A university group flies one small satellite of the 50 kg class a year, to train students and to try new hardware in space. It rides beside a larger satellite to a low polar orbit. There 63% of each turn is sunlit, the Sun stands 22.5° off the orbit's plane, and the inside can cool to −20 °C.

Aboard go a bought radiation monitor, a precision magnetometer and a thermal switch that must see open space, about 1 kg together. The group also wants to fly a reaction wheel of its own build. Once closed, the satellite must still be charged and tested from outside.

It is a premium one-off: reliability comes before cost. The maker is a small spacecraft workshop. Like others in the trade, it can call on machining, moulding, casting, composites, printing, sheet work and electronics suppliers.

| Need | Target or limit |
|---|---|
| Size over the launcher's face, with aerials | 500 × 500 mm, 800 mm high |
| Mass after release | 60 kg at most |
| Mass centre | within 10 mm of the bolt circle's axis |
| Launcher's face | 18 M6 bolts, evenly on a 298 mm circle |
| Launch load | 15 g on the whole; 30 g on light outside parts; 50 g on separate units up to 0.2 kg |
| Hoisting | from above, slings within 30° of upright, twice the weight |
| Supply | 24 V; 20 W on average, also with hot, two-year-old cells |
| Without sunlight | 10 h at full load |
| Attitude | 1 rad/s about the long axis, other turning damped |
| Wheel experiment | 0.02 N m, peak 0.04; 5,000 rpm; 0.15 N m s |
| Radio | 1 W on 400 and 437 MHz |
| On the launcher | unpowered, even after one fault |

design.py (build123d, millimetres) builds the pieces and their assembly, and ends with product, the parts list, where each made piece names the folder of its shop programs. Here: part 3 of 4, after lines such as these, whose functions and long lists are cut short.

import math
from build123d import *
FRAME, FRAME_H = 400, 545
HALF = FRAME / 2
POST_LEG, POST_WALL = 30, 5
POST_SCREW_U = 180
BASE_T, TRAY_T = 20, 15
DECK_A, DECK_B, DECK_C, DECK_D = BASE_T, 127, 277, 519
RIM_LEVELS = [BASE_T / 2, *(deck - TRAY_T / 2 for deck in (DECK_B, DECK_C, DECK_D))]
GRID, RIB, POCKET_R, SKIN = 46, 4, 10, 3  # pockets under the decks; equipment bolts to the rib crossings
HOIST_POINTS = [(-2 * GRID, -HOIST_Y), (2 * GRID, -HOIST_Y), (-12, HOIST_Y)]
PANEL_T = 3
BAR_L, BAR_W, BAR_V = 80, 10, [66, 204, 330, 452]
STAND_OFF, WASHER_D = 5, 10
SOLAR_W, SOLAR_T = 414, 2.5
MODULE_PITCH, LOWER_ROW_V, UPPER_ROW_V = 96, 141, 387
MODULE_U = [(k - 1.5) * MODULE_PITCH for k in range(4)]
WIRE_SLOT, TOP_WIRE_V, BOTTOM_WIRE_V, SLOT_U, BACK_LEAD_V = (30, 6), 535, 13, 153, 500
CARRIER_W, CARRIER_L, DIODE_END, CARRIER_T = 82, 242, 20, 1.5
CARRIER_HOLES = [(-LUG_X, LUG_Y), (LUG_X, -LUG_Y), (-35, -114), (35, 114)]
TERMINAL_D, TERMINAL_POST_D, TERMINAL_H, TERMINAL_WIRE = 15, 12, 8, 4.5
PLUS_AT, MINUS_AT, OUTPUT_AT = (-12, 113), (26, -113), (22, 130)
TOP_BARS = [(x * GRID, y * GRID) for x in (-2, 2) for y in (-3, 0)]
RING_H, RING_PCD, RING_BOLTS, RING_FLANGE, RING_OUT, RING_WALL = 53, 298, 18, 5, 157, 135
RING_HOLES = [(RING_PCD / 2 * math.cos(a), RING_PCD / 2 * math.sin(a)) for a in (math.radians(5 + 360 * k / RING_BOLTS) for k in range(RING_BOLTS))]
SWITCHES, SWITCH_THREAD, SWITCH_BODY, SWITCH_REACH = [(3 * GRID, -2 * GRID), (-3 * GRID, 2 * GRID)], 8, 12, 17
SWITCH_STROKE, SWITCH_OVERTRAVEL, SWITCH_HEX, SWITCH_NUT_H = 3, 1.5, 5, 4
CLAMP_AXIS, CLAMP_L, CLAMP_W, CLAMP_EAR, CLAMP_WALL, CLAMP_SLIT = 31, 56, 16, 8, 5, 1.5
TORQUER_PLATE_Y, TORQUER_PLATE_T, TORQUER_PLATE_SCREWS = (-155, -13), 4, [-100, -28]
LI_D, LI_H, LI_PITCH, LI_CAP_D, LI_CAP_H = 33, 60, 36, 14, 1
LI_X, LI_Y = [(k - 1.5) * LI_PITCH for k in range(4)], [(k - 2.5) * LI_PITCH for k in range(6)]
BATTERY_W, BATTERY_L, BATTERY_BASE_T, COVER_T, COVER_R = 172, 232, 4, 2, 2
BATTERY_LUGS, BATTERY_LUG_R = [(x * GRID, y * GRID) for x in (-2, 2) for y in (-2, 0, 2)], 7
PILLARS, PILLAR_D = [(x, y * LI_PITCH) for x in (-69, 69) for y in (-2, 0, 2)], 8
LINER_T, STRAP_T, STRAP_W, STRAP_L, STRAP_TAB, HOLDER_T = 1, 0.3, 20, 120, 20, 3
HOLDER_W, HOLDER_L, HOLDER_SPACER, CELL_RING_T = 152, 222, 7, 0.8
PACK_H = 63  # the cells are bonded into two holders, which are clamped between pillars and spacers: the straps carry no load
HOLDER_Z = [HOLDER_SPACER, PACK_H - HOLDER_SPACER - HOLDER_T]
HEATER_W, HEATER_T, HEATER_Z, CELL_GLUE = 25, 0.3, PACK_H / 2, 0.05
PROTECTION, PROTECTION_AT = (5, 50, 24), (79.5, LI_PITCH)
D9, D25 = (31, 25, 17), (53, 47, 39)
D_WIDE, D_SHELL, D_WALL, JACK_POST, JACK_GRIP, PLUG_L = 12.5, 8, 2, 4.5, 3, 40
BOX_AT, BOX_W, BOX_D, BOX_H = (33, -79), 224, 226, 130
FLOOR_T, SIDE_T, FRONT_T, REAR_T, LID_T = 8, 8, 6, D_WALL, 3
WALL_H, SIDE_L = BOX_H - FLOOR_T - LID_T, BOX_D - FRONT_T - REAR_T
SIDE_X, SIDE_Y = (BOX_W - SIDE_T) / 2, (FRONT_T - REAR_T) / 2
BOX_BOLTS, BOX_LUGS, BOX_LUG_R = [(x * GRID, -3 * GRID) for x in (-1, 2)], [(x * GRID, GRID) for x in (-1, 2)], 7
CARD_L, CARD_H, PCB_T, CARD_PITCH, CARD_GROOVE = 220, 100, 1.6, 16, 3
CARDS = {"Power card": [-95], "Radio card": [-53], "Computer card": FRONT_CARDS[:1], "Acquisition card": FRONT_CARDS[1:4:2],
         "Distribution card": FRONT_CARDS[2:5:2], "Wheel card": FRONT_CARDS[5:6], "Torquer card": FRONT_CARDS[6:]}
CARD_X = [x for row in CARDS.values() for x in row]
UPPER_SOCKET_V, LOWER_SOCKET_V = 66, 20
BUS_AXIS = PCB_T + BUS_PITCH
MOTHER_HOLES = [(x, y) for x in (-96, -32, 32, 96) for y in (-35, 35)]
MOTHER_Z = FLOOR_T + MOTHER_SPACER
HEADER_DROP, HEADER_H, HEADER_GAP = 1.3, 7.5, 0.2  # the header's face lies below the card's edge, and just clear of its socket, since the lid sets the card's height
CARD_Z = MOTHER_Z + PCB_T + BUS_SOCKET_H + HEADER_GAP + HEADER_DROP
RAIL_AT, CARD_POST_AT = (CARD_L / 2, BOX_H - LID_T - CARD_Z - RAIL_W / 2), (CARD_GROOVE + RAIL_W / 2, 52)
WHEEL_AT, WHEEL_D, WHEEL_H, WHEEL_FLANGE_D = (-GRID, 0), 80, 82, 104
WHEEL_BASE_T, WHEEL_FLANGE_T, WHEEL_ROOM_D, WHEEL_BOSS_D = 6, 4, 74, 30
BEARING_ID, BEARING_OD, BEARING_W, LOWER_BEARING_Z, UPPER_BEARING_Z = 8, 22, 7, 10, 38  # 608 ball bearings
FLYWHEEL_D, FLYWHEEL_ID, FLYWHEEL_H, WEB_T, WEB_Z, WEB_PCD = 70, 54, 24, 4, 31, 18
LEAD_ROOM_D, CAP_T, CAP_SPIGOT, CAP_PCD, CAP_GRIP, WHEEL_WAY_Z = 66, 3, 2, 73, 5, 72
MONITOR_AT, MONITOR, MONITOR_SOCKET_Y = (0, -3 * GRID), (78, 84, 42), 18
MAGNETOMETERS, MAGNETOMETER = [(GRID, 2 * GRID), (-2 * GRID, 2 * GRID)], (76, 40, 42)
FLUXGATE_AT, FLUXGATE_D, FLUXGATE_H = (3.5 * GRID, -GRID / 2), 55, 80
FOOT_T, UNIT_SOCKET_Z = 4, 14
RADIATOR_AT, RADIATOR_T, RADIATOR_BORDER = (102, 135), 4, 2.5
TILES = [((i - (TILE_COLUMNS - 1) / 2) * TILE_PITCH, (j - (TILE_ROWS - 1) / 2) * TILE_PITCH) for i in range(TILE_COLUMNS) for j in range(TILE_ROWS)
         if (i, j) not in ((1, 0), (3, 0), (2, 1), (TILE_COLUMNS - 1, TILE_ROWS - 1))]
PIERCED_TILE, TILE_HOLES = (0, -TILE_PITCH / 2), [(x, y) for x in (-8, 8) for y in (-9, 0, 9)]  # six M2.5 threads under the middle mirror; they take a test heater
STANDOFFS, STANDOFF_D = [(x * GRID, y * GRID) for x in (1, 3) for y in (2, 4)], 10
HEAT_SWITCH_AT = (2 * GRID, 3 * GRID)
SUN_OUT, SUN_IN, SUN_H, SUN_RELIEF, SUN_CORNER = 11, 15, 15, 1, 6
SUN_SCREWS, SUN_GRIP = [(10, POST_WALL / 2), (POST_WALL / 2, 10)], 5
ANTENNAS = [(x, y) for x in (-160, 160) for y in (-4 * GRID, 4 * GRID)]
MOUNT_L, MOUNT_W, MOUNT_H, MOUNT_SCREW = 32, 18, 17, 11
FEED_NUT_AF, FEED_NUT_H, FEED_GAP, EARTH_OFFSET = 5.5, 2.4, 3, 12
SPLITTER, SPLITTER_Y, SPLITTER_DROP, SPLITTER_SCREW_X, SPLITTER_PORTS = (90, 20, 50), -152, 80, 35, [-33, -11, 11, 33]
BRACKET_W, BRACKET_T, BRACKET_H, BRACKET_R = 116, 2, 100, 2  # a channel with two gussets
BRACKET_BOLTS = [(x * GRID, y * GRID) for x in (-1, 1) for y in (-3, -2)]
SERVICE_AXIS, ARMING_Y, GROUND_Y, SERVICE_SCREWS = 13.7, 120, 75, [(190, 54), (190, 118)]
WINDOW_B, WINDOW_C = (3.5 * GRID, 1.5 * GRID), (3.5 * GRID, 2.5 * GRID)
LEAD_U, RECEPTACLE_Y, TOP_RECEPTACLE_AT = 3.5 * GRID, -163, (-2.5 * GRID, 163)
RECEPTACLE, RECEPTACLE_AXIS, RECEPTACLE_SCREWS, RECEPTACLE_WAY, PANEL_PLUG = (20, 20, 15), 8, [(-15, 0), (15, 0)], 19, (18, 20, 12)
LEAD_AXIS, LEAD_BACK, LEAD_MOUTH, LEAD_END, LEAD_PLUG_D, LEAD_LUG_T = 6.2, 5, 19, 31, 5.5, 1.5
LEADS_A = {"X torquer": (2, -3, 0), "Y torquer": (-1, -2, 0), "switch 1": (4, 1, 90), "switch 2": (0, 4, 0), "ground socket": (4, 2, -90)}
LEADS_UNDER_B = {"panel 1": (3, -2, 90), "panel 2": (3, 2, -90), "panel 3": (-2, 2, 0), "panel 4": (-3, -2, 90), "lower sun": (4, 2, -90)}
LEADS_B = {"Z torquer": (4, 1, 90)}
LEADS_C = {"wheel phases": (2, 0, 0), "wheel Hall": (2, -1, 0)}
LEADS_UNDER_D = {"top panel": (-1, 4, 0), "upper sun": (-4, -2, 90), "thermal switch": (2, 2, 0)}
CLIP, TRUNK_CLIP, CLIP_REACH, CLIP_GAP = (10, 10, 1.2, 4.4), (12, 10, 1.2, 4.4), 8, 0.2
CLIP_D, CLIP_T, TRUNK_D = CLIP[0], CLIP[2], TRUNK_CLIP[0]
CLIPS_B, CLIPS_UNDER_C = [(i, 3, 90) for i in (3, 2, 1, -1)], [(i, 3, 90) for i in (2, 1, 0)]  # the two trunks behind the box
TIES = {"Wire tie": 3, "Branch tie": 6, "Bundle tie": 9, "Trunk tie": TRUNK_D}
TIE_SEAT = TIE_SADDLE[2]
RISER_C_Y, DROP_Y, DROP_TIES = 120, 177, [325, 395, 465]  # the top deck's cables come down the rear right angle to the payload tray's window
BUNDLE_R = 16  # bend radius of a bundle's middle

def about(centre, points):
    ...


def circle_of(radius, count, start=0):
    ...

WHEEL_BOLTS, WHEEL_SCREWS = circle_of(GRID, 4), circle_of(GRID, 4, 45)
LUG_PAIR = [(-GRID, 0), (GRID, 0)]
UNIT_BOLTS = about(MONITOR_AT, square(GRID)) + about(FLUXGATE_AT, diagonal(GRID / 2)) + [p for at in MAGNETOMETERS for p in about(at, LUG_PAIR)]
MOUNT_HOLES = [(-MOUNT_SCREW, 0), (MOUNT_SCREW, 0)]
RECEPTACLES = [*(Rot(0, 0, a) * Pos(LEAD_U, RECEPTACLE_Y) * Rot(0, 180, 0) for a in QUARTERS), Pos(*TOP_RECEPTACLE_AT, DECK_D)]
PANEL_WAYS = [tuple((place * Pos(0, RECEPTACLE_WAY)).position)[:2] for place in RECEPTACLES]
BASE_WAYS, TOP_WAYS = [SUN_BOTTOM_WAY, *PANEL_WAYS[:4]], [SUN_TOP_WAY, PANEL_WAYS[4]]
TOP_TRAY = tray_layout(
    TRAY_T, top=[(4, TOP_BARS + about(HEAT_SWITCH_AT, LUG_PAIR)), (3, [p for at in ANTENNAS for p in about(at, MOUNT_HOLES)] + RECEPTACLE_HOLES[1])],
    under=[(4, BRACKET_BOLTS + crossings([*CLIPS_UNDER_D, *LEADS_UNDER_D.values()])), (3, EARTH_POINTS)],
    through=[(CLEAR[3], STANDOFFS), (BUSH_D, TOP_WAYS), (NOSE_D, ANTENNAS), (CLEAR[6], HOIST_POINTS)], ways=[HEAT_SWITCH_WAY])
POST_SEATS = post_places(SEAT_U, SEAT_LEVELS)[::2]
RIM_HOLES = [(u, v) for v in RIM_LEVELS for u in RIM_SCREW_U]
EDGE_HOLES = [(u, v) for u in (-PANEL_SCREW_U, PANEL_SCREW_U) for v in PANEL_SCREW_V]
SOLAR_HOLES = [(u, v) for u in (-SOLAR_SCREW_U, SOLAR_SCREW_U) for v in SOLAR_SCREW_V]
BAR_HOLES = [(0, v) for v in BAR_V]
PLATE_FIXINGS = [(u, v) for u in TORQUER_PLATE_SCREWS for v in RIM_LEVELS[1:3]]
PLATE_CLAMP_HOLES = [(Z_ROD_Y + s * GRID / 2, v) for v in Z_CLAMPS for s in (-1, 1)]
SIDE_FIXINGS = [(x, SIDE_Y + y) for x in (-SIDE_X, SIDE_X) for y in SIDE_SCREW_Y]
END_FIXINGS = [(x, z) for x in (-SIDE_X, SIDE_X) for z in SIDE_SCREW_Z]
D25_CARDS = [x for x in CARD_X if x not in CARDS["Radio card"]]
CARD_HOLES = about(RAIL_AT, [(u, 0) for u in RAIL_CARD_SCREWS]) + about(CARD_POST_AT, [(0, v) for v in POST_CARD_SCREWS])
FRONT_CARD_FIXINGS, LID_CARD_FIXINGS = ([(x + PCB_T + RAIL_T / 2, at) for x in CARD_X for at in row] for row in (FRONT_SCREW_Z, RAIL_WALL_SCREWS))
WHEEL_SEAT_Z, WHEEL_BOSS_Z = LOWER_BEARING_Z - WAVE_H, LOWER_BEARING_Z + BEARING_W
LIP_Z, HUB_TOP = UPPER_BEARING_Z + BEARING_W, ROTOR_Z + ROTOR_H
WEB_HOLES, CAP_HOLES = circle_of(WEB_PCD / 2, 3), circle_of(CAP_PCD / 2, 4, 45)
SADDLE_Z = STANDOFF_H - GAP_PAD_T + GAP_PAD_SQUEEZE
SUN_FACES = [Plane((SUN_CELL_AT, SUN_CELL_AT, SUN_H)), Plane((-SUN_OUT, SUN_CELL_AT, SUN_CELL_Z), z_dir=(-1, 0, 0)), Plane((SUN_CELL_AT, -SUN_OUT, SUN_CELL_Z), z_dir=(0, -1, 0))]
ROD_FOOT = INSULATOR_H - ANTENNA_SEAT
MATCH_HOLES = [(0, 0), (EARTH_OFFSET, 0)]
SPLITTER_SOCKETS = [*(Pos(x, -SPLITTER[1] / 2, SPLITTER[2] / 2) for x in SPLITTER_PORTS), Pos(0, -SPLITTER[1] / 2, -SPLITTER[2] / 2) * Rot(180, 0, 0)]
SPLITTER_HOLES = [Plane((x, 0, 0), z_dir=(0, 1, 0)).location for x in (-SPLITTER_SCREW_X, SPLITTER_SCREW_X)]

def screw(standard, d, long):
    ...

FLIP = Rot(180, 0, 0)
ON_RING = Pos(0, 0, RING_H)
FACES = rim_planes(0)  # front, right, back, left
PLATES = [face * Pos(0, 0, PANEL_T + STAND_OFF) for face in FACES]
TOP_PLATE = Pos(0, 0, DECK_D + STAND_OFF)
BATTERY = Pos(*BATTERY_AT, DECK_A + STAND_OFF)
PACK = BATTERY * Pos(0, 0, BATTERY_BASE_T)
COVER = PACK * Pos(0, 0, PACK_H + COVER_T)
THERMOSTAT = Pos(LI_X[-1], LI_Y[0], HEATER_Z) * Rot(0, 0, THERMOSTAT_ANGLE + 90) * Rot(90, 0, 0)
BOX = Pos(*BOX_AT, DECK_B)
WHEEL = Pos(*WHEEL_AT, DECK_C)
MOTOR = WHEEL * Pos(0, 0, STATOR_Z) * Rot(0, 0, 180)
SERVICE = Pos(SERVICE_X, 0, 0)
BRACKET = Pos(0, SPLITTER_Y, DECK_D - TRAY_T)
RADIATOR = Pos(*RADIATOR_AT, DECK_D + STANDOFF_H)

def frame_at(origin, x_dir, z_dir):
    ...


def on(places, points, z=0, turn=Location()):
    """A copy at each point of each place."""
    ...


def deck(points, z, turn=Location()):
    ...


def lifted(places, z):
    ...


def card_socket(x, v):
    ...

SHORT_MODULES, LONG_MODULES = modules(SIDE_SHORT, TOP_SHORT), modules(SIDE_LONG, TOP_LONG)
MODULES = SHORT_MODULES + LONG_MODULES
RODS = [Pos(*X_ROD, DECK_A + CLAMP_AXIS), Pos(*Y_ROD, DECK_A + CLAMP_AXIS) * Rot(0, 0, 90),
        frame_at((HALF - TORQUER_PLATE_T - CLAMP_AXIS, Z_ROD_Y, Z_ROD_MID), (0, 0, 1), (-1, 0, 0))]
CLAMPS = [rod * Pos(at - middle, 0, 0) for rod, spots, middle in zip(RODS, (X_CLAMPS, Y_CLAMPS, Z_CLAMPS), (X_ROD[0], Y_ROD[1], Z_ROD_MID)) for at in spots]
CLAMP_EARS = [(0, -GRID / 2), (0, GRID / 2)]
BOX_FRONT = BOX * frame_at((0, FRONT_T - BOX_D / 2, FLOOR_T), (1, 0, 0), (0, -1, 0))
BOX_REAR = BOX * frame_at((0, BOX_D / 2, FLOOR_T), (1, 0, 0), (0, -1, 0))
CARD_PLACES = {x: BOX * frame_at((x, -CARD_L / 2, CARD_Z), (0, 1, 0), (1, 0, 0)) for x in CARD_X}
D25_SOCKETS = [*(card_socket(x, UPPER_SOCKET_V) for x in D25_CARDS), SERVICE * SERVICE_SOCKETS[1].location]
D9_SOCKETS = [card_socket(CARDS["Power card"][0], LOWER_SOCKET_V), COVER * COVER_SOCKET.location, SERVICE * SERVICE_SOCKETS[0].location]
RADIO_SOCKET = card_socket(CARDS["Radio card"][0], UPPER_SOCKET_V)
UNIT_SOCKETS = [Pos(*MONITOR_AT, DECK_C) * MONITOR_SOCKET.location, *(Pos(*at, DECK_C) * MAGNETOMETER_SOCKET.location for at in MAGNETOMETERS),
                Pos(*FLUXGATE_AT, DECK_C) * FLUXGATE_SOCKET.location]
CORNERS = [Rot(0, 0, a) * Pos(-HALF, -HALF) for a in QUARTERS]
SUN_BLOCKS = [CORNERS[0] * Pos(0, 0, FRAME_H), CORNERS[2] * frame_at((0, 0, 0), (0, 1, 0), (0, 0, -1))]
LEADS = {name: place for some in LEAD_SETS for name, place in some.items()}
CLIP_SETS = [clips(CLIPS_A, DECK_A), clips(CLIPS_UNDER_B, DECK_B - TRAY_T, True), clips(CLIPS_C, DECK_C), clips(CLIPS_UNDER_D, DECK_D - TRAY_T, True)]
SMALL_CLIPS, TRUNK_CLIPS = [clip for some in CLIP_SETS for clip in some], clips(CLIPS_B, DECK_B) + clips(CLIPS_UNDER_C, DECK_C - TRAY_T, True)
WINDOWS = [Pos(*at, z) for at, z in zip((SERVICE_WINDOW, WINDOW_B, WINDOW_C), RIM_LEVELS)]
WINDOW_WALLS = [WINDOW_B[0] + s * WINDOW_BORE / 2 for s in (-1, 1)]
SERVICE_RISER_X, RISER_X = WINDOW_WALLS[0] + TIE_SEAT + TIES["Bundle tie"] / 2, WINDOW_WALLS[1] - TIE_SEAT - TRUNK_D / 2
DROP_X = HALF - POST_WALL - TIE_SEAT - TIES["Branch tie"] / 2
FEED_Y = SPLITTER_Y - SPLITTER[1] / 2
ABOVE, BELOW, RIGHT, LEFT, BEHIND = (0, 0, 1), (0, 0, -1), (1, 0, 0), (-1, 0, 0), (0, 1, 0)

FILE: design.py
# each tie: its size, the copy that it is bonded to, and its base: where it lies, the way the bundle runs, and the way the base faces
TIE_SPOTS = {
    "service window": ("Bundle tie", "Window liner-1", frame_at((WINDOW_WALLS[0], ARMING_Y, RIM_LEVELS[0]), ABOVE, RIGHT)),
    "floor": ("Bundle tie", "Base tray-1", frame_at((SERVICE_RISER_X, 50, DECK_A), BEHIND, ABOVE)),
    "switch 2": ("Wire tie", "Base tray-1", frame_at((120, 2 * GRID, DECK_A), BEHIND, ABOVE)),
    "window B": ("Trunk tie", "Window liner-2", frame_at((WINDOW_WALLS[1], WINDOW_B[1], RIM_LEVELS[1]), ABOVE, LEFT)),
    "window C": ("Trunk tie", "Window liner-3", frame_at((WINDOW_WALLS[1], RISER_C_Y, RIM_LEVELS[2]), ABOVE, LEFT)),
    "left of window C": ("Bundle tie", "Payload tray-1", frame_at((127, RISER_C_Y, DECK_C), RIGHT, ABOVE)),
    "behind window C": ("Bundle tie", "Payload tray-1", frame_at((RISER_X, 150, DECK_C), BEHIND, ABOVE)),
    "coax on the monitor": ("Wire tie", "Radiation monitor-1", frame_at((18, FEED_Y, DECK_C + MONITOR[2]), RIGHT, ABOVE)),
    "coax on the deck": ("Wire tie", "Payload tray-1", frame_at((84, FEED_Y, DECK_C), RIGHT, ABOVE)),
    **{f"antennas {s}": ("Branch tie", "Top tray-1", frame_at((s * 2 * GRID, -3 * GRID, DECK_D - TRAY_T), (s, 0, 0), BELOW)) for s in (-1, 1)},
    "eaves": ("Branch tie", "Top tray-1", frame_at((DROP_X, 150, DECK_D - TRAY_T), BEHIND, BELOW)),
    **{f"drop {z}": ("Branch tie", "Corner angle-3", frame_at((HALF - POST_WALL, DROP_Y, z), ABOVE, LEFT)) for z in DROP_TIES},
}
MATCHES = [frame_at((x, y, DECK_D - TRAY_T - FEED_GAP), (0, -y, 0), (0, 0, -1)) for x, y in ANTENNAS]
STRAP_LOW, STRAP_HIGH = LINER_T, LINER_T + STRAP_T + LI_H
# The rows stand plus down and plus up in turn, so that the straps put them in series.
LI_CELLS = [PACK * Pos(x, y, STRAP_LOW + STRAP_T) * (Location() if row % 2 else Pos(0, 0, LI_H) * FLIP) for row, y in enumerate(LI_Y) for x in LI_X]

PLACES = {
    "Lower ring": [Pos(0, 0, -RING_H)],
    "Upper ring": [Pos(0, 0, -RING_H)],
    "Ring bolt": deck(RING_HOLES, -RING_FLANGE, FLIP),
    "Separation switch": deck(SWITCHES, 0),
    "Switch nut": deck(SWITCHES, -SWITCH_NUT_H),
    "Switch plunger": deck(SWITCHES, -SWITCH_REACH),
    "Base tray": [Location()],
    "Middle tray": [Pos(0, 0, DECK_B - TRAY_T)],
    "Payload tray": [Pos(0, 0, DECK_C - TRAY_T)],
    "Top tray": [Pos(0, 0, DECK_D - TRAY_T)],
    "Hoist boss": deck(HOIST_POINTS, DECK_D),
    "Hoist boss bolt": deck(HOIST_POINTS, DECK_D - TRAY_T, FLIP),
    "Corner angle": CORNERS,
    "Deck seat": [corner * seat for seat in POST_SEATS for corner in CORNERS],

    "Angle screw": [p for v in RIM_LEVELS for p in on(FACES, [(-POST_SCREW_U, v), (POST_SCREW_U, v)])],
    "Closure panel": FACES,
    "Rim screw": on(FACES, RIM_HOLES, PANEL_T),
    "Edge screw": on(FACES, EDGE_HOLES, PANEL_T),
    "Clinch nut": on(FACES, BAR_HOLES, 0, FLIP),
    "Spacer bar": on(FACES, BAR_HOLES, PANEL_T) + deck(TOP_BARS, DECK_D, Rot(0, 0, 90)),
    "Thermal washer": on(FACES, SOLAR_HOLES, PANEL_T) + on(BATTERY, BATTERY_LUGS, -STAND_OFF) + on(BATTERY, BATTERY_LUGS, BATTERY_BASE_T),
    "Solar plate": PLATES,
    "Top solar plate": [TOP_PLATE],
    "Solar plate screw": on(PLATES, SOLAR_HOLES + BAR_HOLES, SOLAR_T) + on(TOP_PLATE, TOP_BARS, SOLAR_T),
    "Short carrier": SHORT_MODULES,
    "Long carrier": LONG_MODULES,
    "Solar cells": lifted(MODULES, CARRIER_T),
    "Cell bed": lifted(MODULES, CARRIER_T),
    "Cell conductors": lifted(MODULES, CARRIER_T),
    "Module terminal": on(MODULES, [PLUS_AT, MINUS_AT], CARRIER_T),
    "Output terminal": on(LONG_MODULES, [OUTPUT_AT], CARRIER_T),
    "Blocking diode": lifted(LONG_MODULES, CARRIER_T),
    "Module screw": on(MODULES, CARRIER_HOLES, CARRIER_T),
    "Torquer": RODS,
    "Torquer terminal box": RODS,
    "Torquer clamp": [clamp * frame_at((0, 0, -CLAMP_AXIS), (0, 1, 0), (1, 0, 0)) for clamp in CLAMPS],
    "Clamp screw": on(CLAMPS[:4], CLAMP_EARS, CLAMP_EAR),
    "Upright clamp screw": on(FACES[1], PLATE_CLAMP_HOLES),
    "Clamp nut": on(CLAMPS[4:], CLAMP_EARS, CLAMP_EAR),
    "Torquer plate": lifted(FACES[1:2], -TORQUER_PLATE_T),
    "Torquer plate screw": on(FACES[1], PLATE_FIXINGS),
    "Battery base": [BATTERY],
    "Battery pillar": on(PACK, PILLARS, HOLDER_SPACER + HOLDER_T),
    "Holder spacer": on(PACK, PILLARS) + on(PACK, PILLARS, PACK_H - HOLDER_SPACER),
    "Lower pillar screw": on(BATTERY, PILLARS, 0, FLIP),
    "Battery liner": [PACK, PACK * Pos(0, 0, PACK_H - LINER_T)],
    "Battery cell": LI_CELLS,
    "Cell ring": lifted(LI_CELLS, LI_H - LI_CAP_H),
    "Cell holder": [PACK * Pos(0, 0, z) for z in HOLDER_Z],
    "End strap": on(PACK, [(0, LI_Y[0]), (0, LI_Y[-1])], STRAP_LOW),
    "Series strap": on(PACK, [(0, -LI_PITCH), (0, LI_PITCH)], STRAP_LOW) + on(PACK, [(0, k * LI_PITCH) for k in (-2, 0, 2)], STRAP_HIGH),
    "Battery protection": [PACK * Pos(*PROTECTION_AT, LINER_T)],
    "Battery cover": [COVER],
    "Cover screw": on(COVER, PILLARS),
    "Battery heater": lifted([PACK], HEATER_Z),
    "Thermostat": [PACK * THERMOSTAT],
    "Battery bolt": on(BATTERY, BATTERY_LUGS, BATTERY_BASE_T + STAND_OFF),
    "Box floor": [BOX],
    "Box side": [BOX * frame_at((s * (BOX_W / 2 - SIDE_T), SIDE_Y, FLOOR_T + WALL_H / 2), (0, s, 0), (s, 0, 0)) for s in (-1, 1)],
    "Box front": [BOX_FRONT],
    "Box rear": [BOX_REAR],
    "Box lid": [BOX * Pos(0, 0, BOX_H - LID_T)],
    "Floor screw": on(BOX, SIDE_FIXINGS, 0, FLIP),
    "Front screw": on(BOX_FRONT, END_FIXINGS, FRONT_T),
    "Rear screw": on(BOX_REAR, END_FIXINGS, 0, FLIP),
    "Lid screw": on(BOX, SIDE_FIXINGS, BOX_H),
    "Box bolt": deck(BOX_BOLTS, DECK_B - TRAY_T, FLIP),
    "Box lug bolt": deck(BOX_LUGS, DECK_B + FLOOR_T),
    "Board spacer": on(BOX, MOTHER_HOLES, FLOOR_T),
    "Motherboard": [BOX * Pos(0, 0, MOTHER_Z)],
    "Board screw": on(BOX, MOTHER_HOLES, MOTHER_Z + PCB_T),
    "Bus socket": on(BOX, [(x + BUS_AXIS, 0) for x in CARD_X], MOTHER_Z + PCB_T),
    "Bus header": on(BOX, [(x + BUS_AXIS, 0) for x in CARD_X], CARD_Z - HEADER_DROP),
    **{name: [CARD_PLACES[x] for x in row] for name, row in CARDS.items()},
    "Card rail": on([*CARD_PLACES.values()], [RAIL_AT], PCB_T),
    "Card post": on([*CARD_PLACES.values()], [CARD_POST_AT], PCB_T, Rot(0, 0, 90)),
    "Card screw": on([*CARD_PLACES.values()], CARD_HOLES, 0, FLIP),
    "Card post screw": on(BOX_FRONT, FRONT_CARD_FIXINGS, FRONT_T),
    "Card rail screw": on(BOX, LID_CARD_FIXINGS, BOX_H),
    "D25 socket": D25_SOCKETS[:-1],
    "D9 socket": D9_SOCKETS[:1],
    "Wired D25 socket": D25_SOCKETS[-1:],
    "Wired D9 socket": D9_SOCKETS[1:],
    "Jack post": on(D25_SOCKETS, [(-D25[1] / 2, 0), (D25[1] / 2, 0)]) + on(D9_SOCKETS, [(-D9[1] / 2, 0), (D9[1] / 2, 0)]),
    "D25 plug": D25_SOCKETS[:-1],
    "D9 plug": D9_SOCKETS[:2] + UNIT_SOCKETS,
    "Arming plug": D9_SOCKETS[2:3],
    "SMA socket": [RADIO_SOCKET],
    "SMA nut": [RADIO_SOCKET],
    "SMA plug": [RADIO_SOCKET, *(BRACKET * Pos(0, 0, -SPLITTER_DROP) * port for port in SPLITTER_SOCKETS)],
    "Service plate": [SERVICE],
    "Service screw": deck(SERVICE_SCREWS, -D_WALL, FLIP),
    "Panel receptacle": RECEPTACLES,
    "Panel plug": RECEPTACLES,
    "Receptacle screw": on(RECEPTACLES, RECEPTACLE_SCREWS, FOOT_T),
    "Lead socket": [*LEADS.values()],
    "Lead plug": [*LEADS.values()],
    "Lead socket screw": lifted(LEADS.values(), LEAD_LUG_T),
    "Cable clip": SMALL_CLIPS,
    "Trunk clip": TRUNK_CLIPS,
    "Clip screw": lifted(SMALL_CLIPS, 2 * CLIP_T + CLIP_GAP),
    "Trunk clip screw": lifted(TRUNK_CLIPS, 2 * CLIP_T + CLIP_GAP),
    "Window liner": WINDOWS,
    **{name: [place for size, _, place in TIE_SPOTS.values() if size == name] for name in TIES},
    "Grommet": deck(TOP_TRAY["ways"], DECK_D),
    "Cable bush": [*deck(BASE_WAYS, DECK_A), *(place * FLIP for place in deck(BASE_WAYS, 0)), *deck(TOP_WAYS, DECK_D), *(place * FLIP for place in deck(TOP_WAYS, DECK_D - TRAY_T)),
                   WHEEL * frame_at((WHEEL_D / 2, 0, WHEEL_WAY_Z), (0, 1, 0), (1, 0, 0))],
    "Wheel base": [WHEEL],
    "Wheel housing": [WHEEL],
    "Wheel cap": [WHEEL],
    "Wheel shaft": [WHEEL],
    "Flywheel": [WHEEL],
    "Rotor hub": [WHEEL],
    "Bearing inner ring": [WHEEL * Pos(0, 0, z) for z in (LOWER_BEARING_Z, UPPER_BEARING_Z)],
    "Bearing outer ring": [WHEEL * Pos(0, 0, z) for z in (LOWER_BEARING_Z, UPPER_BEARING_Z)],
    "Wave washer": lifted([WHEEL], WHEEL_SEAT_Z),
    "Motor stator": [MOTOR],
    "Motor windings": [MOTOR],
    "Motor Hall board": [MOTOR],
    "Motor rotor": [MOTOR],
    "Flywheel screw": on(WHEEL, WEB_HOLES, WEB_Z + WEB_T),
    "Hub screw": lifted([WHEEL], HUB_TOP),
    "Housing screw": on(WHEEL, WHEEL_SCREWS, WHEEL_BASE_T + WHEEL_FLANGE_T),
    "Cap screw": on(WHEEL, CAP_HOLES, WHEEL_H + CAP_T),
    "Wheel bolt": on(WHEEL, WHEEL_BOLTS, WHEEL_BASE_T + WHEEL_FLANGE_T),
    "Radiation monitor": deck([MONITOR_AT], DECK_C),
    "Magnetometer": deck(MAGNETOMETERS, DECK_C),
    "Precision magnetometer": deck([FLUXGATE_AT], DECK_C),
    "Unit bolt": deck(UNIT_BOLTS, DECK_C + FOOT_T),
    "Thermal switch": deck([HEAT_SWITCH_AT], DECK_D),
    "Thermal switch bolt": deck(about(HEAT_SWITCH_AT, LUG_PAIR), DECK_D + FOOT_T),
    "Gap pad": deck([HEAT_SWITCH_AT], DECK_D + SADDLE_Z),
    "Radiator standoff": deck(STANDOFFS, DECK_D),
    "Radiator": [RADIATOR],
    "Radiator screw": deck(STANDOFFS, DECK_D - TRAY_T, FLIP),
    "Mirror tile": on(RADIATOR, TILES, RADIATOR_T),
    "Pierced mirror tile": on(RADIATOR, [PIERCED_TILE], RADIATOR_T),
    "Sun sensor block": SUN_BLOCKS,
    "Sun cell": [place * face.location for place in SUN_BLOCKS for face in SUN_FACES],
    "Sun screw": on(SUN_BLOCKS, SUN_SCREWS, SUN_H),
    "Antenna mount": deck(ANTENNAS, DECK_D),
    "Mount screw": on(deck(ANTENNAS, DECK_D), MOUNT_HOLES, MOUNT_H),
    "Antenna insulator": deck(ANTENNAS, DECK_D),
    "Antenna rod": deck(ANTENNAS, DECK_D + ROD_FOOT),
    "Matching board": MATCHES,
    "Feed nut": lifted(MATCHES, -FEED_NUT_H),
    "Feed screw": lifted(MATCHES, PCB_T),
    "Earth spacer": on(MATCHES, MATCH_HOLES[1:], -FEED_GAP),
    "Earth screw": on(MATCHES, MATCH_HOLES[1:], PCB_T),
    "Splitter bracket": [BRACKET],
    "Bracket screw": deck(BRACKET_BOLTS, DECK_D - TRAY_T - BRACKET_T, FLIP),
    "Splitter": lifted([BRACKET], -SPLITTER_DROP),
    "Splitter screw": [BRACKET * Pos(0, BRACKET_T, -SPLITTER_DROP) * place for place in SPLITTER_HOLES],
}

# Standard, thread and length of each screw. All are A2 stainless and, like the rods and the switches, locked with a thread compound that isn't drawn
SCREWS = {
    "Ring bolt": ("ISO4762", 6, 16), "Angle screw": ("ISO10642", 4, 12), "Rim screw": ("ISO7380", 4, 12), "Edge screw": ("ISO7380", 4, 8),
    "Solar plate screw": ("ISO7380", 4, 16), "Module screw": ("ISO7380", 2.5, 4), "Clamp screw": ("ISO4762", 4, 45), "Upright clamp screw": ("ISO10642", 4, 50),
    "Torquer plate screw": ("ISO10642", 4, 12), "Lower pillar screw": ("ISO7380", 4, 20), "Cover screw": ("ISO7380", 4, 20), "Battery bolt": ("ISO4762", 4, 20),
    "Floor screw": ("ISO10642", 3, 16), "Front screw": ("ISO4762", 3, 12), "Rear screw": ("ISO4762", 3, 10), "Lid screw": ("ISO10642", 3, 12),
    "Box bolt": ("ISO4762", 4, 20), "Board screw": ("ISO4762", 3, 16), "Service screw": ("ISO7380", 4, 10), "Receptacle screw": ("ISO4762", 3, 12),
    "Clip screw": ("ISO7380", 4, 10), "Flywheel screw": ("ISO7380", 3, 8), "Housing screw": ("ISO4762", 3, 8), "Cap screw": ("ISO7380", 3, 8),
    "Wheel bolt": ("ISO4762", 4, 16), "Unit bolt": ("ISO4762", 4, 12), "Thermal switch bolt": ("ISO4762", 4, 12), "Radiator screw": ("ISO4762", 3, 40),
    "Sun screw": ("ISO4762", 2.5, 20), "Deck seat": ("ISO4026", 4, 10), "Mount screw": ("ISO4762", 3, 25), "Bracket screw": ("ISO7380", 4, 10),
    "Splitter screw": ("ISO7380", 4, 10), "Box lug bolt": ("ISO4762", 4, 16), "Trunk clip screw": ("ISO7380", 4, 10), "Hub screw": ("ISO4762", 3, 8),
    "Feed screw": ("ISO4017", 3, 30), "Earth screw": ("ISO4762", 3, 12), "Lead socket screw": ("ISO7380", 4, 10),
    "Card screw": ("ISO7380", 3, 6), "Card post screw": ("ISO7380", 3, 12), "Card rail screw": ("ISO10642", 3, 12), "Hoist boss bolt": ("ISO4762", 6, 25),
}


def copies(name, piece=None):
    piece = screw(*SCREWS[name]) if piece is None else piece
    return [ON_RING * place * piece for place in PLACES[name]]


def each(name, which=slice(None)):
    """The names of a piece's copies: all, a slice of them, or those with the given indices."""
    names = [f"{name}-{k + 1}" for k in range(len(PLACES[name]))]
    return names[which] if isinstance(which, slice) else [names[k] for k in which]


def share(k, count):
    """The k-th run of count copies."""
    return slice(k * count, (k + 1) * count)


def place_of(copy):
    name, _, number = copy.rpartition("-")
    return PLACES[name][int(number) - 1]


def heading(place, way=(0, 0, 1)):
    return [round(v, 4) + 0 for v in (place * Pos(way)).position - place.position]


def point(place, *at):
    return tuple((place * Pos(*at)).position)


# ======== Joins

def joins():
    found = []
    carriers = each("Short carrier") + each("Long carrier")
    for k, (base, bed, foil) in enumerate(zip(carriers, each("Cell bed"), each("Cell conductors"))):
        found.append([bed, base, "glue"])
        for terminal in each("Module terminal", share(k, 2)):  # one to each end bar
            found += [[terminal, base, "glue"], [foil, terminal, "solder"]]
    for base, diode, output, plus in zip(each("Long carrier"), each("Blocking diode"), each("Output terminal"), each("Module terminal", slice(2 * len(SHORT_MODULES), None, 2))):
        found += [[diode, base, "glue"], [output, base, "glue"], [diode, output, "solder"], [diode, plus, "solder"]]
    for k, panel in enumerate(each("Closure panel")):
        found += [[nut, panel, "press"] for nut in each("Clinch nut", share(k, len(BAR_V)))]
        found += [[pad, panel, "glue"] for pad in each("Spacer bar", share(k, len(BAR_V))) + each("Thermal washer", share(k, len(SOLAR_HOLES)))]
    found += [[box, rod, "glue"] for box, rod in zip(each("Torquer terminal box"), each("Torquer"))]
    found += [[clamp, f"Torquer-{k // 2 + 1}", "clamp"] for k, clamp in enumerate(each("Torquer clamp"))]
    below, above = ["End strap-1", *["Series strap-1"] * 2, *["Series strap-2"] * 2, "End strap-2"], [f"Series strap-{3 + row // 2}" for row in range(6)]
    for k, cell in enumerate(each("Battery cell")):
        found += [[cell, below[k // 4], "weld"], [cell, above[k // 4], "weld"], *([cell, part, "glue"] for part in (*each("Cell holder"), "Battery heater-1"))]
    found += [[ring, cell, "glue"] for ring, cell in zip(each("Cell ring"), each("Battery cell"))]
    found += [[part, "Battery liner-1", "glue"] for part in ("Battery base-1", "Battery protection-1", *dict.fromkeys(below))]
    found += [["Battery liner-2", "Battery cover-1", "glue"], ["Thermostat-1", f"Battery cell-{len(LI_X)}", "glue"]]
    for parts, socket in zip(card_parts(), each("Bus socket")):
        found += [[socket, "Motherboard-1", "solder"], [parts[1], socket, "press"], *([part, parts[0], "solder"] for part in parts[1:])]
    found += [[plug, receptacle, "press"] for plug, receptacle in zip(each("Panel plug") + each("Lead plug"), each("Panel receptacle") + each("Lead socket"))]
    found += [[ring, "Wheel shaft-1", "press"] for ring in each("Bearing inner ring")]  # on journals ground to k5
    # The upper outer ring is bonded against its lip. The lower one floats on the wave washer, so the preload stays the same, hot or cold.
    found += [["Bearing outer ring-2", "Wheel housing-1", "glue"]]
    found += [["Rotor hub-1", "Wheel shaft-1", "glue"]]  # retaining compound besides the end screw, since the wheel turns both ways
    found += [["Motor rotor-1", "Rotor hub-1", "glue"], ["Motor stator-1", "Wheel housing-1", "glue"]]
    found += [[bush, wall, "glue"] for bush, wall in zip(each("Cable bush"), ["Base tray-1"] * 2 * len(BASE_WAYS) + ["Top tray-1"] * 2 * len(TOP_WAYS) + ["Wheel housing-1"])]
    found += [[grommet, "Top tray-1", "snap"] for grommet in each("Grommet")]
    found += [[liner, f"{tray_name} tray-1", "glue"] for liner, tray_name in zip(each("Window liner"), ("Base", "Middle", "Payload"))]
    found += [[tie, ground, "glue"] for tie, ground in tie_grounds()]
    found += [["Gap pad-1", "Thermal switch-1", "glue"]]
    found += [[tile, "Radiator-1", "glue"] for tile in each("Mirror tile") + each("Pierced mirror tile")]
    return found + [[cell, f"Sun sensor block-{k // 3 + 1}", "glue"] for k, cell in enumerate(each("Sun cell"))]


def tie_grounds():
    """Each tie, and the copy that it is bonded to."""
    return [pair for name in TIES for pair in zip(each(name), (ground for size, ground, _ in TIE_SPOTS.values() if size == name))]


def card_parts():
    """Each card, then its bus header, then its sockets."""
    sockets = dict(zip(D25_CARDS, ([s] for s in each("D25 socket"))))
    sockets[CARDS["Power card"][0]].append("D9 socket-1")
    cards = [copy for name in CARDS for copy in each(name)]
    return [[card, header, *sockets.get(x, ["SMA socket-1"])] for card, header, x in zip(cards, each("Bus header"), CARD_X)]


# ======== Order of assembly

def put(names, way=None, travel=60, together=False):
    """Steps that bring copies in from way, or each along its own axis. Copies that come the same way share a step."""
    names = each(names) if isinstance(names, str) else names
    ways = {}
    for name in names:
        ways.setdefault(tuple(way or heading(place_of(names[0] if together else name))), []).append(name)
    return [{"put": some, "from": list(came), "travel": travel} for came, some in ways.items()]


def group(name, *steps):
    return [{"group": name, "steps": [step for some in steps for step in some]}]


def solar_panel(name, plate, rows):
    """rows: the indices of its modules among the short, and among the long ones."""
    both = [*rows, *(len(SHORT_MODULES) + k for k in rows)]
    return group(name, put([plate]), put(each("Short carrier", rows) + each("Long carrier", rows)),
                 put(each("Cell bed", both) + each("Cell conductors", both) + each("Solar cells", both)), put(each("Blocking diode", rows)),
                 put([t for k in both for t in each("Module terminal", share(k, 2))] + each("Output terminal", rows)),
                 put([s for k in both for s in each("Module screw", share(k, len(CARRIER_HOLES)))]))


def lead_sockets(spots):
    """The sockets of a deck, each with its screw and its plug."""
    which = [list(LEADS).index(name) for name in spots]
    plugs = [{"put": [plug], "path": [heading(place_of(plug), (-8, 0, 0)), heading(place_of(plug), (-8, 0, 160))]} for plug in each("Lead plug", which)]
    return put(each("Lead socket", which), travel=160) + put(each("Lead socket screw", which), travel=160) + plugs


def ties_on(*grounds):
    return put([tie for tie, ground in tie_grounds() if ground in grounds])


def lined_window(k):
    """A window's liner, and the tie in it."""
    liner = each("Window liner")[k]
    return put([liner]) + put([tie for tie, ground in tie_grounds() if ground == liner], ABOVE)

def order():
    """Cables take no step: each is laid with its clips, and those between the decks are plugged in before the closure panels go on"""
    posts = {name: each("Jack post", share(k, 2)) for k, name in enumerate(each("D25 socket") + each("Wired D25 socket") + each("D9 socket") + each("Wired D9 socket"))}
    service = ["Wired D25 socket-1", "Wired D9 socket-2"]
    clips_a, clips_b, clips_c, clips_d = (slice(sum(map(len, CLIP_SETS[:k])), sum(map(len, CLIP_SETS[:k + 1]))) for k in range(4))
    bushes, spacers = each("Cable bush"), len(PILLARS)
    trunk_b, trunk_c = slice(len(CLIPS_B)), slice(len(CLIPS_B), None)
    steps = group("cell pack", put("Battery cell", ABOVE), put("Cell ring"), put(["Cell holder-1"], BELOW), put("Battery heater"), put("Thermostat"), put("Battery pillar"),
                  put(["Cell holder-2"]), put(each("End strap") + each("Series strap", slice(2)), BELOW), put(each("Series strap", slice(2, None))))
    steps += group("battery cover", put("Battery cover"), put(["Battery liner-2"], BELOW, 80), [{"put": ["Wired D9 socket-1"], "path": [[-20, 0, 0], [0, 0, -60]]}],
                   put(posts["Wired D9 socket-1"]))
    steps += group("battery", put("Battery base"), put(["Battery liner-1"], travel=80), put(each("Holder spacer", share(0, spacers))), put(["@cell pack"], ABOVE, 80),
                   put("Lower pillar screw"), put("Battery protection", travel=80), put(each("Holder spacer", share(1, spacers))), put(["@battery cover"], ABOVE, 80), put("Cover screw"))
    steps += group("service plate", put("Service plate"), put(service, LEFT), put([post for socket in service for post in posts[socket]]))
    for k, (card, header, *sockets) in enumerate(card_parts()):
        steps += group(f"card {k + 1}", put([card]), put([header, *sockets], RIGHT), put(each("Card rail", [k]) + each("Card post", [k])), put(each("Card screw", share(k, len(CARD_HOLES)))))
    steps += group("motherboard", put("Motherboard"), put("Bus socket"))
    steps += group("electronics box", put("Box floor"), put("Board spacer"), put(["@motherboard"], ABOVE), put("Board screw"), put("Box side", ABOVE), put("Floor screw"),
                   put("Box front"), put("Front screw"), put([f"@card {k + 1}" for k in range(len(CARD_X))], ABOVE, 130), put("Box rear", BEHIND), put("Rear screw"),
                   put([post for socket in each("D25 socket") + each("D9 socket") for post in posts[socket]]), put("SMA nut"), put("Box lid"), put("Lid screw"),
                   put("Card rail screw"), put("Card post screw"))
    steps += group("middle deck", put("Middle tray"), lined_window(1), put("Torquer plate"), put(each("Torquer plate screw", (0, 2))), put(["Torquer clamp-5"], LEFT, 400),
                   put(["Torquer-3", "Torquer terminal box-3"], ABOVE, 280), put(["Torquer clamp-6"], ABOVE, 130), put("Upright clamp screw"), put("Clamp nut", travel=400),
                   put(["@electronics box"], ABOVE, 160), put("Box bolt", travel=120), put("Box lug bolt", travel=160), lead_sockets(LEADS_UNDER_B | LEADS_B),
                   put(each("Cable clip", clips_b) + each("Trunk clip", trunk_b), travel=160), put(each("Clip screw", clips_b) + each("Trunk clip screw", trunk_b), travel=160),
                   put(each("D25 plug") + ["D9 plug-1", "SMA plug-1"], travel=200))
    steps += group("wheel rotor", put("Wheel shaft"), put("Flywheel"), put("Flywheel screw"), put(["Bearing inner ring-1", "Bearing outer ring-1"], BELOW),
                   put(["Bearing inner ring-2", "Bearing outer ring-2"]))
    steps += group("reaction wheel", put("Wheel base"), put("Wave washer"), put(["@wheel rotor"], ABOVE), put("Wheel housing", travel=80), put("Housing screw", travel=90),
                   put(bushes[-1:]), put("Rotor hub"), put("Hub screw"), put(["Motor stator-1", "Motor windings-1", "Motor Hall board-1", "Motor rotor-1"]),
                   put("Wheel cap"), put("Cap screw"))
    steps += group("payload deck", put("Payload tray"), lined_window(2), put(["@reaction wheel"], ABOVE), put("Wheel bolt", travel=100),
                   put(each("Radiation monitor") + each("Magnetometer") + each("Precision magnetometer"), travel=100), put("Unit bolt", travel=100),
                   put(each("D9 plug", slice(2, None)), travel=250), put(each("Cable clip", clips_c) + each("Trunk clip", trunk_c), travel=100),
                   put(each("Clip screw", clips_c) + each("Trunk clip screw", trunk_c), travel=100), lead_sockets(LEADS_C), ties_on("Payload tray-1", "Radiation monitor-1"))
    for k in (0, 1):
        steps += group(f"sun sensor {k + 1}", put(each("Sun sensor block", [k])), put(each("Sun cell", share(k, 3))))
        steps += group(f"switch {k + 1}", put(each("Separation switch", [k]) + each("Switch plunger", [k])), put(each("Switch nut", [k])))
        steps += group(f"torquer {k + 1}", put(each("Torquer", [k]) + each("Torquer terminal box", [k])),
                       *(put([clamp], heading(RODS[k], (end, 0, 0)), 70) for clamp, end in zip(each("Torquer clamp", share(k, 2)), (-1, 1))))
    steps += group("splitter", put("Splitter bracket"), put("Splitter", (0, -1, 0)), put("Splitter screw", travel=100), put(each("SMA plug", slice(1, None)), travel=70))
    steps += group("top deck", put("Top tray"), ties_on("Top tray-1"), put("Grommet"), put(bushes[2 * len(BASE_WAYS):-1]), put(["Panel receptacle-5"]), put(each("Receptacle screw", slice(-2, None))),
                   put("Antenna insulator"), put("Antenna mount"), put("Mount screw"), put(each("Feed nut") + each("Earth spacer")), put("Matching board"),
                   put(each("Feed screw") + each("Earth screw")), put(each("Cable clip", clips_d)), put(each("Clip screw", clips_d)), lead_sockets(LEADS_UNDER_D),
                   put("Thermal switch"), put("Thermal switch bolt"), put("Gap pad"), put("Radiator standoff"), put("Radiator"), put("Radiator screw"), put("Mirror tile"),
                   put("Pierced mirror tile"), put("Hoist boss"), put("Hoist boss bolt"), put(["@splitter"], BELOW), put("Bracket screw", travel=150))
    for k in range(4):
        steps += group(f"closure panel {k + 1}", put(each("Closure panel", [k])), put(each("Clinch nut", share(k, len(BAR_V)))),
                       put(each("Spacer bar", share(k, len(BAR_V))) + each("Thermal washer", share(k, len(SOLAR_HOLES)))))
        steps += solar_panel(f"solar panel {k + 1}", f"Solar plate-{k + 1}", range(4 * k, 4 * k + 4))
    steps += solar_panel("top solar panel", "Top solar plate-1", range(16, 18))

    # The upper ring goes on first, and the satellite is built up standing on it.
    steps += put("Base tray") + put("Upper ring", BELOW) + put("Ring bolt") + put(bushes[:2 * len(BASE_WAYS)]) + put(["@switch 1", "@switch 2"], BELOW, 80)
    steps += lined_window(0) + ties_on("Base tray-1")
    steps += put(["@service plate"], BELOW) + put("Service screw") + put(each("Panel receptacle", slice(4))) + put(each("Receptacle screw", slice(-2)))
    steps += put(each("Cable clip", clips_a)) + put(each("Clip screw", clips_a)) + lead_sockets(LEADS_A)
    steps += put(["@torquer 1", "@torquer 2"], ABOVE) + put("Clamp screw", travel=80) + put(each("Thermal washer", slice(-2 * len(BATTERY_LUGS), -len(BATTERY_LUGS)))) + put(["@battery"], ABOVE, 80)
    steps += put(each("Thermal washer", slice(-len(BATTERY_LUGS), None)), travel=100)
    steps += put("Battery bolt", travel=100) + put(["D9 plug-2"], travel=130) + put("Corner angle", ABOVE, 120) + put(each("Angle screw", share(0, 8)))
    for k, name in enumerate(("@middle deck", "@payload deck", "@top deck")):
        steps += put(each("Deck seat", share(k, 4))) + put([name], ABOVE, FRAME_H) + put(each("Angle screw", share(k + 1, 8)))
    steps += ties_on("Corner angle-3") + put(each("Torquer plate screw", (1, 3))) + put(["@sun sensor 1"], ABOVE) + put(["@sun sensor 2"], BELOW) + put("Sun screw")
    for k, face in enumerate(FACES):
        steps += put([f"@closure panel {k + 1}"], heading(face), 100)
        steps += put(each("Rim screw", share(k, len(RIM_HOLES))) + each("Edge screw", share(k, len(EDGE_HOLES))))
    steps += put(each("Spacer bar", slice(-len(TOP_BARS), None))) + put(["@top solar panel"], ABOVE) + put(each("Solar plate screw", slice(-len(TOP_BARS), None)))
    steps += [{"put": ["Panel plug-5"], "path": [[0, -10, 0], [0, -10, 60]]}]
    for k, face in enumerate(FACES):
        steps += put([f"@solar panel {k + 1}"], heading(face), 100) + put(each("Solar plate screw", share(k, len(SOLAR_HOLES + BAR_HOLES))))
        steps += put(each("Panel plug", [k]), heading(face), 100)
    return steps + put("Antenna rod") + put("Lower ring", BELOW, 80) + put("Arming plug")


# ======== Harness; between the clips its runs are laced together and staked to the ribs with epoxy, which isn't drawn
# Where cables join or leave a bundle they are drawn straight to their lanes, and may cross there

def cable(d, colour, corners, place=Location()):
    """A cable along straight runs between corners, each bent to 3.3 diameters or to the radius that follows its coordinates."""
    at = [Vector(point(ON_RING * place, *c[:3])) for c in corners]
    radii = [c[3] if len(c) > 3 else 3.3 * d for c in corners]
    ways = [(b - a).normalized() for a, b in zip(at, at[1:])]
    through = [(at[0], ways[0])]
    for corner, radius, came, goes in zip(at[1:], radii[1:], ways, ways[1:]):
        lead = radius * math.tan(math.radians(came.get_angle(goes)) / 2)
        if (corner - came * lead - through[-1][0]).dot(came) > 0.5:
            through.append((corner - came * lead, came))
        through.append((corner + goes * lead, goes))
    if (at[-1] - through[-1][0]).dot(ways[-1]) <= 0.5:
        through.pop()
    through.append((at[-1], ways[-1]))
    return {"d": d, "finish": f"{colour} plastic", "through": [["satellite", [round(v, 2) for v in p], [round(v, 3) for v in way]] for p, way in through]}


WIRE_D, LEAD_D, PAIR_D, COAX_D = 1.6, 3, 2.6, 2.5
WIRE_Z, BACK_Z, POST_R = SOLAR_T + CARRIER_T + TERMINAL_WIRE, -STAND_OFF / 2, TERMINAL_POST_D / 2
PLUG_BACK = RECEPTACLE[1] / 2 + PANEL_PLUG[1]
COAX_TURN_Y = -2.5  # the front antennas' cables run out to here and back, so that all four are equally long and the rods stay in quadrature


def wire(points, place):
    return cable(WIRE_D, "red", [(x, y, WIRE_Z) for x, y in points], place)


def side_wiring(plate):
    """Series links between the rows, a plus bus along the top, a minus bus along the bottom, and the two leads.

    These are taped to the plate's back under polyimide, and turn in under the base to their plug."""
    plus, minus = UPPER_ROW_V + OUTPUT_AT[1] + POST_R - 0.3, LOWER_ROW_V + MINUS_AT[1] - POST_R + 0.3
    upper, lower = UPPER_ROW_V + MINUS_AT[1], LOWER_ROW_V + PLUS_AT[1]
    under, plug = -RECEPTACLE_AXIS, PLUG_BACK - RECEPTACLE_Y - HALF - PANEL_T - STAND_OFF
    found = [wire([(u + MINUS_AT[0] - POST_R, upper), (u + 12, upper), (u + 2, lower), (u + PLUS_AT[0] + POST_R, lower)], plate) for u in MODULE_U]
    for a, b in zip(MODULE_U, MODULE_U[1:]):
        for x, start, run in ((OUTPUT_AT[0], plus, TOP_WIRE_V), (MINUS_AT[0], minus, BOTTOM_WIRE_V)):
            found.append(wire([(a + x + 2, start), (a + x + 2, run), (b + x - 2, run), (b + x - 2, start)], plate))
    first, last = MODULE_U[0] + OUTPUT_AT[0] - 2, MODULE_U[-1] + MINUS_AT[0] + 2
    found.append(cable(LEAD_D, "red", [(first, plus, WIRE_Z), (first, TOP_WIRE_V, WIRE_Z), (14 - SLOT_U, TOP_WIRE_V, WIRE_Z), (-8 - SLOT_U, TOP_WIRE_V, BACK_Z), (-178, TOP_WIRE_V, BACK_Z),
                                       (-178, BACK_LEAD_V, BACK_Z), (LEAD_U + 4, BACK_LEAD_V, BACK_Z), (LEAD_U + 4, under, BACK_Z), (LEAD_U + 4, under, plug)], plate))
    found.append(cable(WIRE_D, "red", [(last, minus, WIRE_Z), (last, BOTTOM_WIRE_V, WIRE_Z), (SLOT_U + 10, BOTTOM_WIRE_V, WIRE_Z), (SLOT_U - 4, BOTTOM_WIRE_V, BACK_Z), (140, BOTTOM_WIRE_V, BACK_Z),
                                       (140, under, BACK_Z), (LEAD_U - 4, under, BACK_Z), (LEAD_U - 4, under, plug)], plate))
    return found


def plug_end(card, copy=0, up=0, lower=False):
    """Where a cable leaves a card's plug, so far above its middle."""
    return point(card_socket(CARDS[card][copy], LOWER_SOCKET_V if lower else UPPER_SOCKET_V), -up, 0, PLUG_L)


def into_plug(name, run, side=0):
    """The last straight of a unit's lead, which ends in its round plug."""
    return [point(LEADS[name], -LEAD_END - back, side, LEAD_AXIS) for back in (run, 0)]


def from_socket(name, run, side=0):
    """The first straight of the harness behind that plug's socket."""
    return [point(LEADS[name], ahead - LEAD_BACK, side, LEAD_AXIS) for ahead in (0, run)]


def pigtail(k, z):
    """From a panel's receptacle through its bush to a height."""
    return [*(point(RECEPTACLES[k], 0, y, RECEPTACLE_AXIS) for y in (RECEPTACLE[1] / 2, RECEPTACLE_WAY)), (*PANEL_WAYS[k], z)]


def in_bundle(spine, aside):
    """A cable's corners in a bundle that follows the spine. aside: its place in the bundle at the start, which it keeps through every bend."""
    at, aside = [Vector(p) for p in dict.fromkeys(spine)], Vector(aside)
    corners = [tuple(at[0] + aside)]
    for before, corner, after in zip(at, at[1:], at[2:]):
        came, goes = (corner - before).normalized(), (after - corner).normalized()
        mitred = aside - came * aside.dot(goes) / (1 + came.dot(goes))
        outward = (came * came.dot(goes) - goes).normalized()
        corners.append((*(corner + mitred), BUNDLE_R + aside.dot(outward)))
        aside = mitred - goes * mitred.dot(goes)
    return [*corners, tuple(at[-1] + aside)]


def through_tie(name, side=0, up=0, run=(-12, 12)):
    """A cable's straight through a tie, so far from the middle of its bundle."""
    size, _, place = TIE_SPOTS[name]
    return [point(place, along, side, TIE_SEAT + TIES[size] / 2 + up) for along in run]


# Each trunk passes its window upright, turns behind the box, and sheds its cables beside its clips.
TRUNK_Y, TRUNK_AXIS, BRANCH, PLUG_RUN = 3 * GRID - TRUNK_D / 2 - CLIP_REACH, TRUNK_D / 2 + CLIP_T, 20, 16
LOWER_TRUNK = [(RISER_X, WINDOW_B[1], DECK_B - 40), (RISER_X, WINDOW_B[1], DECK_B + 13), (RISER_X, TRUNK_Y, DECK_B + TRUNK_AXIS)]
UPPER_TRUNK = [(RISER_X, RISER_C_Y, DECK_C), (RISER_X, RISER_C_Y, DECK_C - TRAY_T - 14), (CLIPS_UNDER_C[0][0] * GRID + BRANCH, TRUNK_Y, DECK_C - TRAY_T - TRUNK_AXIS)]
LOWER_LANES = [(0, 0), *circle_of(3.35, 7), *circle_of(4.85, 7, 180 / 7)]  # for one cable of 4 mm, seven of 2.6 and seven of 2
UPPER_LANES = [*circle_of(2.45, 4), *circle_of(4.2, 4, 45), *circle_of(4.95, 4, 16)]  # for four of 3.4, four of 2.6 and four of 2


def along_trunk(spine, trunk_clips, aside, end):
    """Through the window and along the trunk as far as the clip nearest to a plug, and from there to that plug."""
    leaves = min((spine[-1][0], *(i * GRID - BRANCH for i, _, _ in trunk_clips)), key=lambda x: abs(x - end[0]))
    return [*in_bundle([*spine, (leaves, *spine[-1][1:])], aside), (end[0], end[1] + PLUG_RUN, end[2]), end]


def from_below(d, colour, start, k, end):
    """From the bottom bay, in lane k of the trunk on the middle deck."""
    (x, y, z), *run = along_trunk(LOWER_TRUNK, CLIPS_B, LOWER_LANES[k], end)
    return cable(d, colour, [*start, (x, y, max(z, start[-1][2])), *run])


def from_above(d, colour, start, k, end):
    """From the payload deck, in lane k of the trunk under it."""
    (x, y, _), *run = along_trunk(UPPER_TRUNK, CLIPS_UNDER_C, UPPER_LANES[k], end)
    return cable(d, colour, [*start, (x, y, start[-1][2]), *run])


def down_the_angle(side, up):
    """From under the top tray, through the ties on the corner angle, to the one behind the payload tray's window."""
    eaves_z = through_tie("eaves")[0][2]
    spine = [*through_tie("behind window C", 0, 1.6, (-8, 22)), (DROP_X, DROP_Y, DROP_TIES[0] - 15), (DROP_X, DROP_Y, eaves_z), (DROP_X, 125, eaves_z), (160, 125, eaves_z - 5)]
    return in_bundle(spine, (side, 0, up))[::-1]
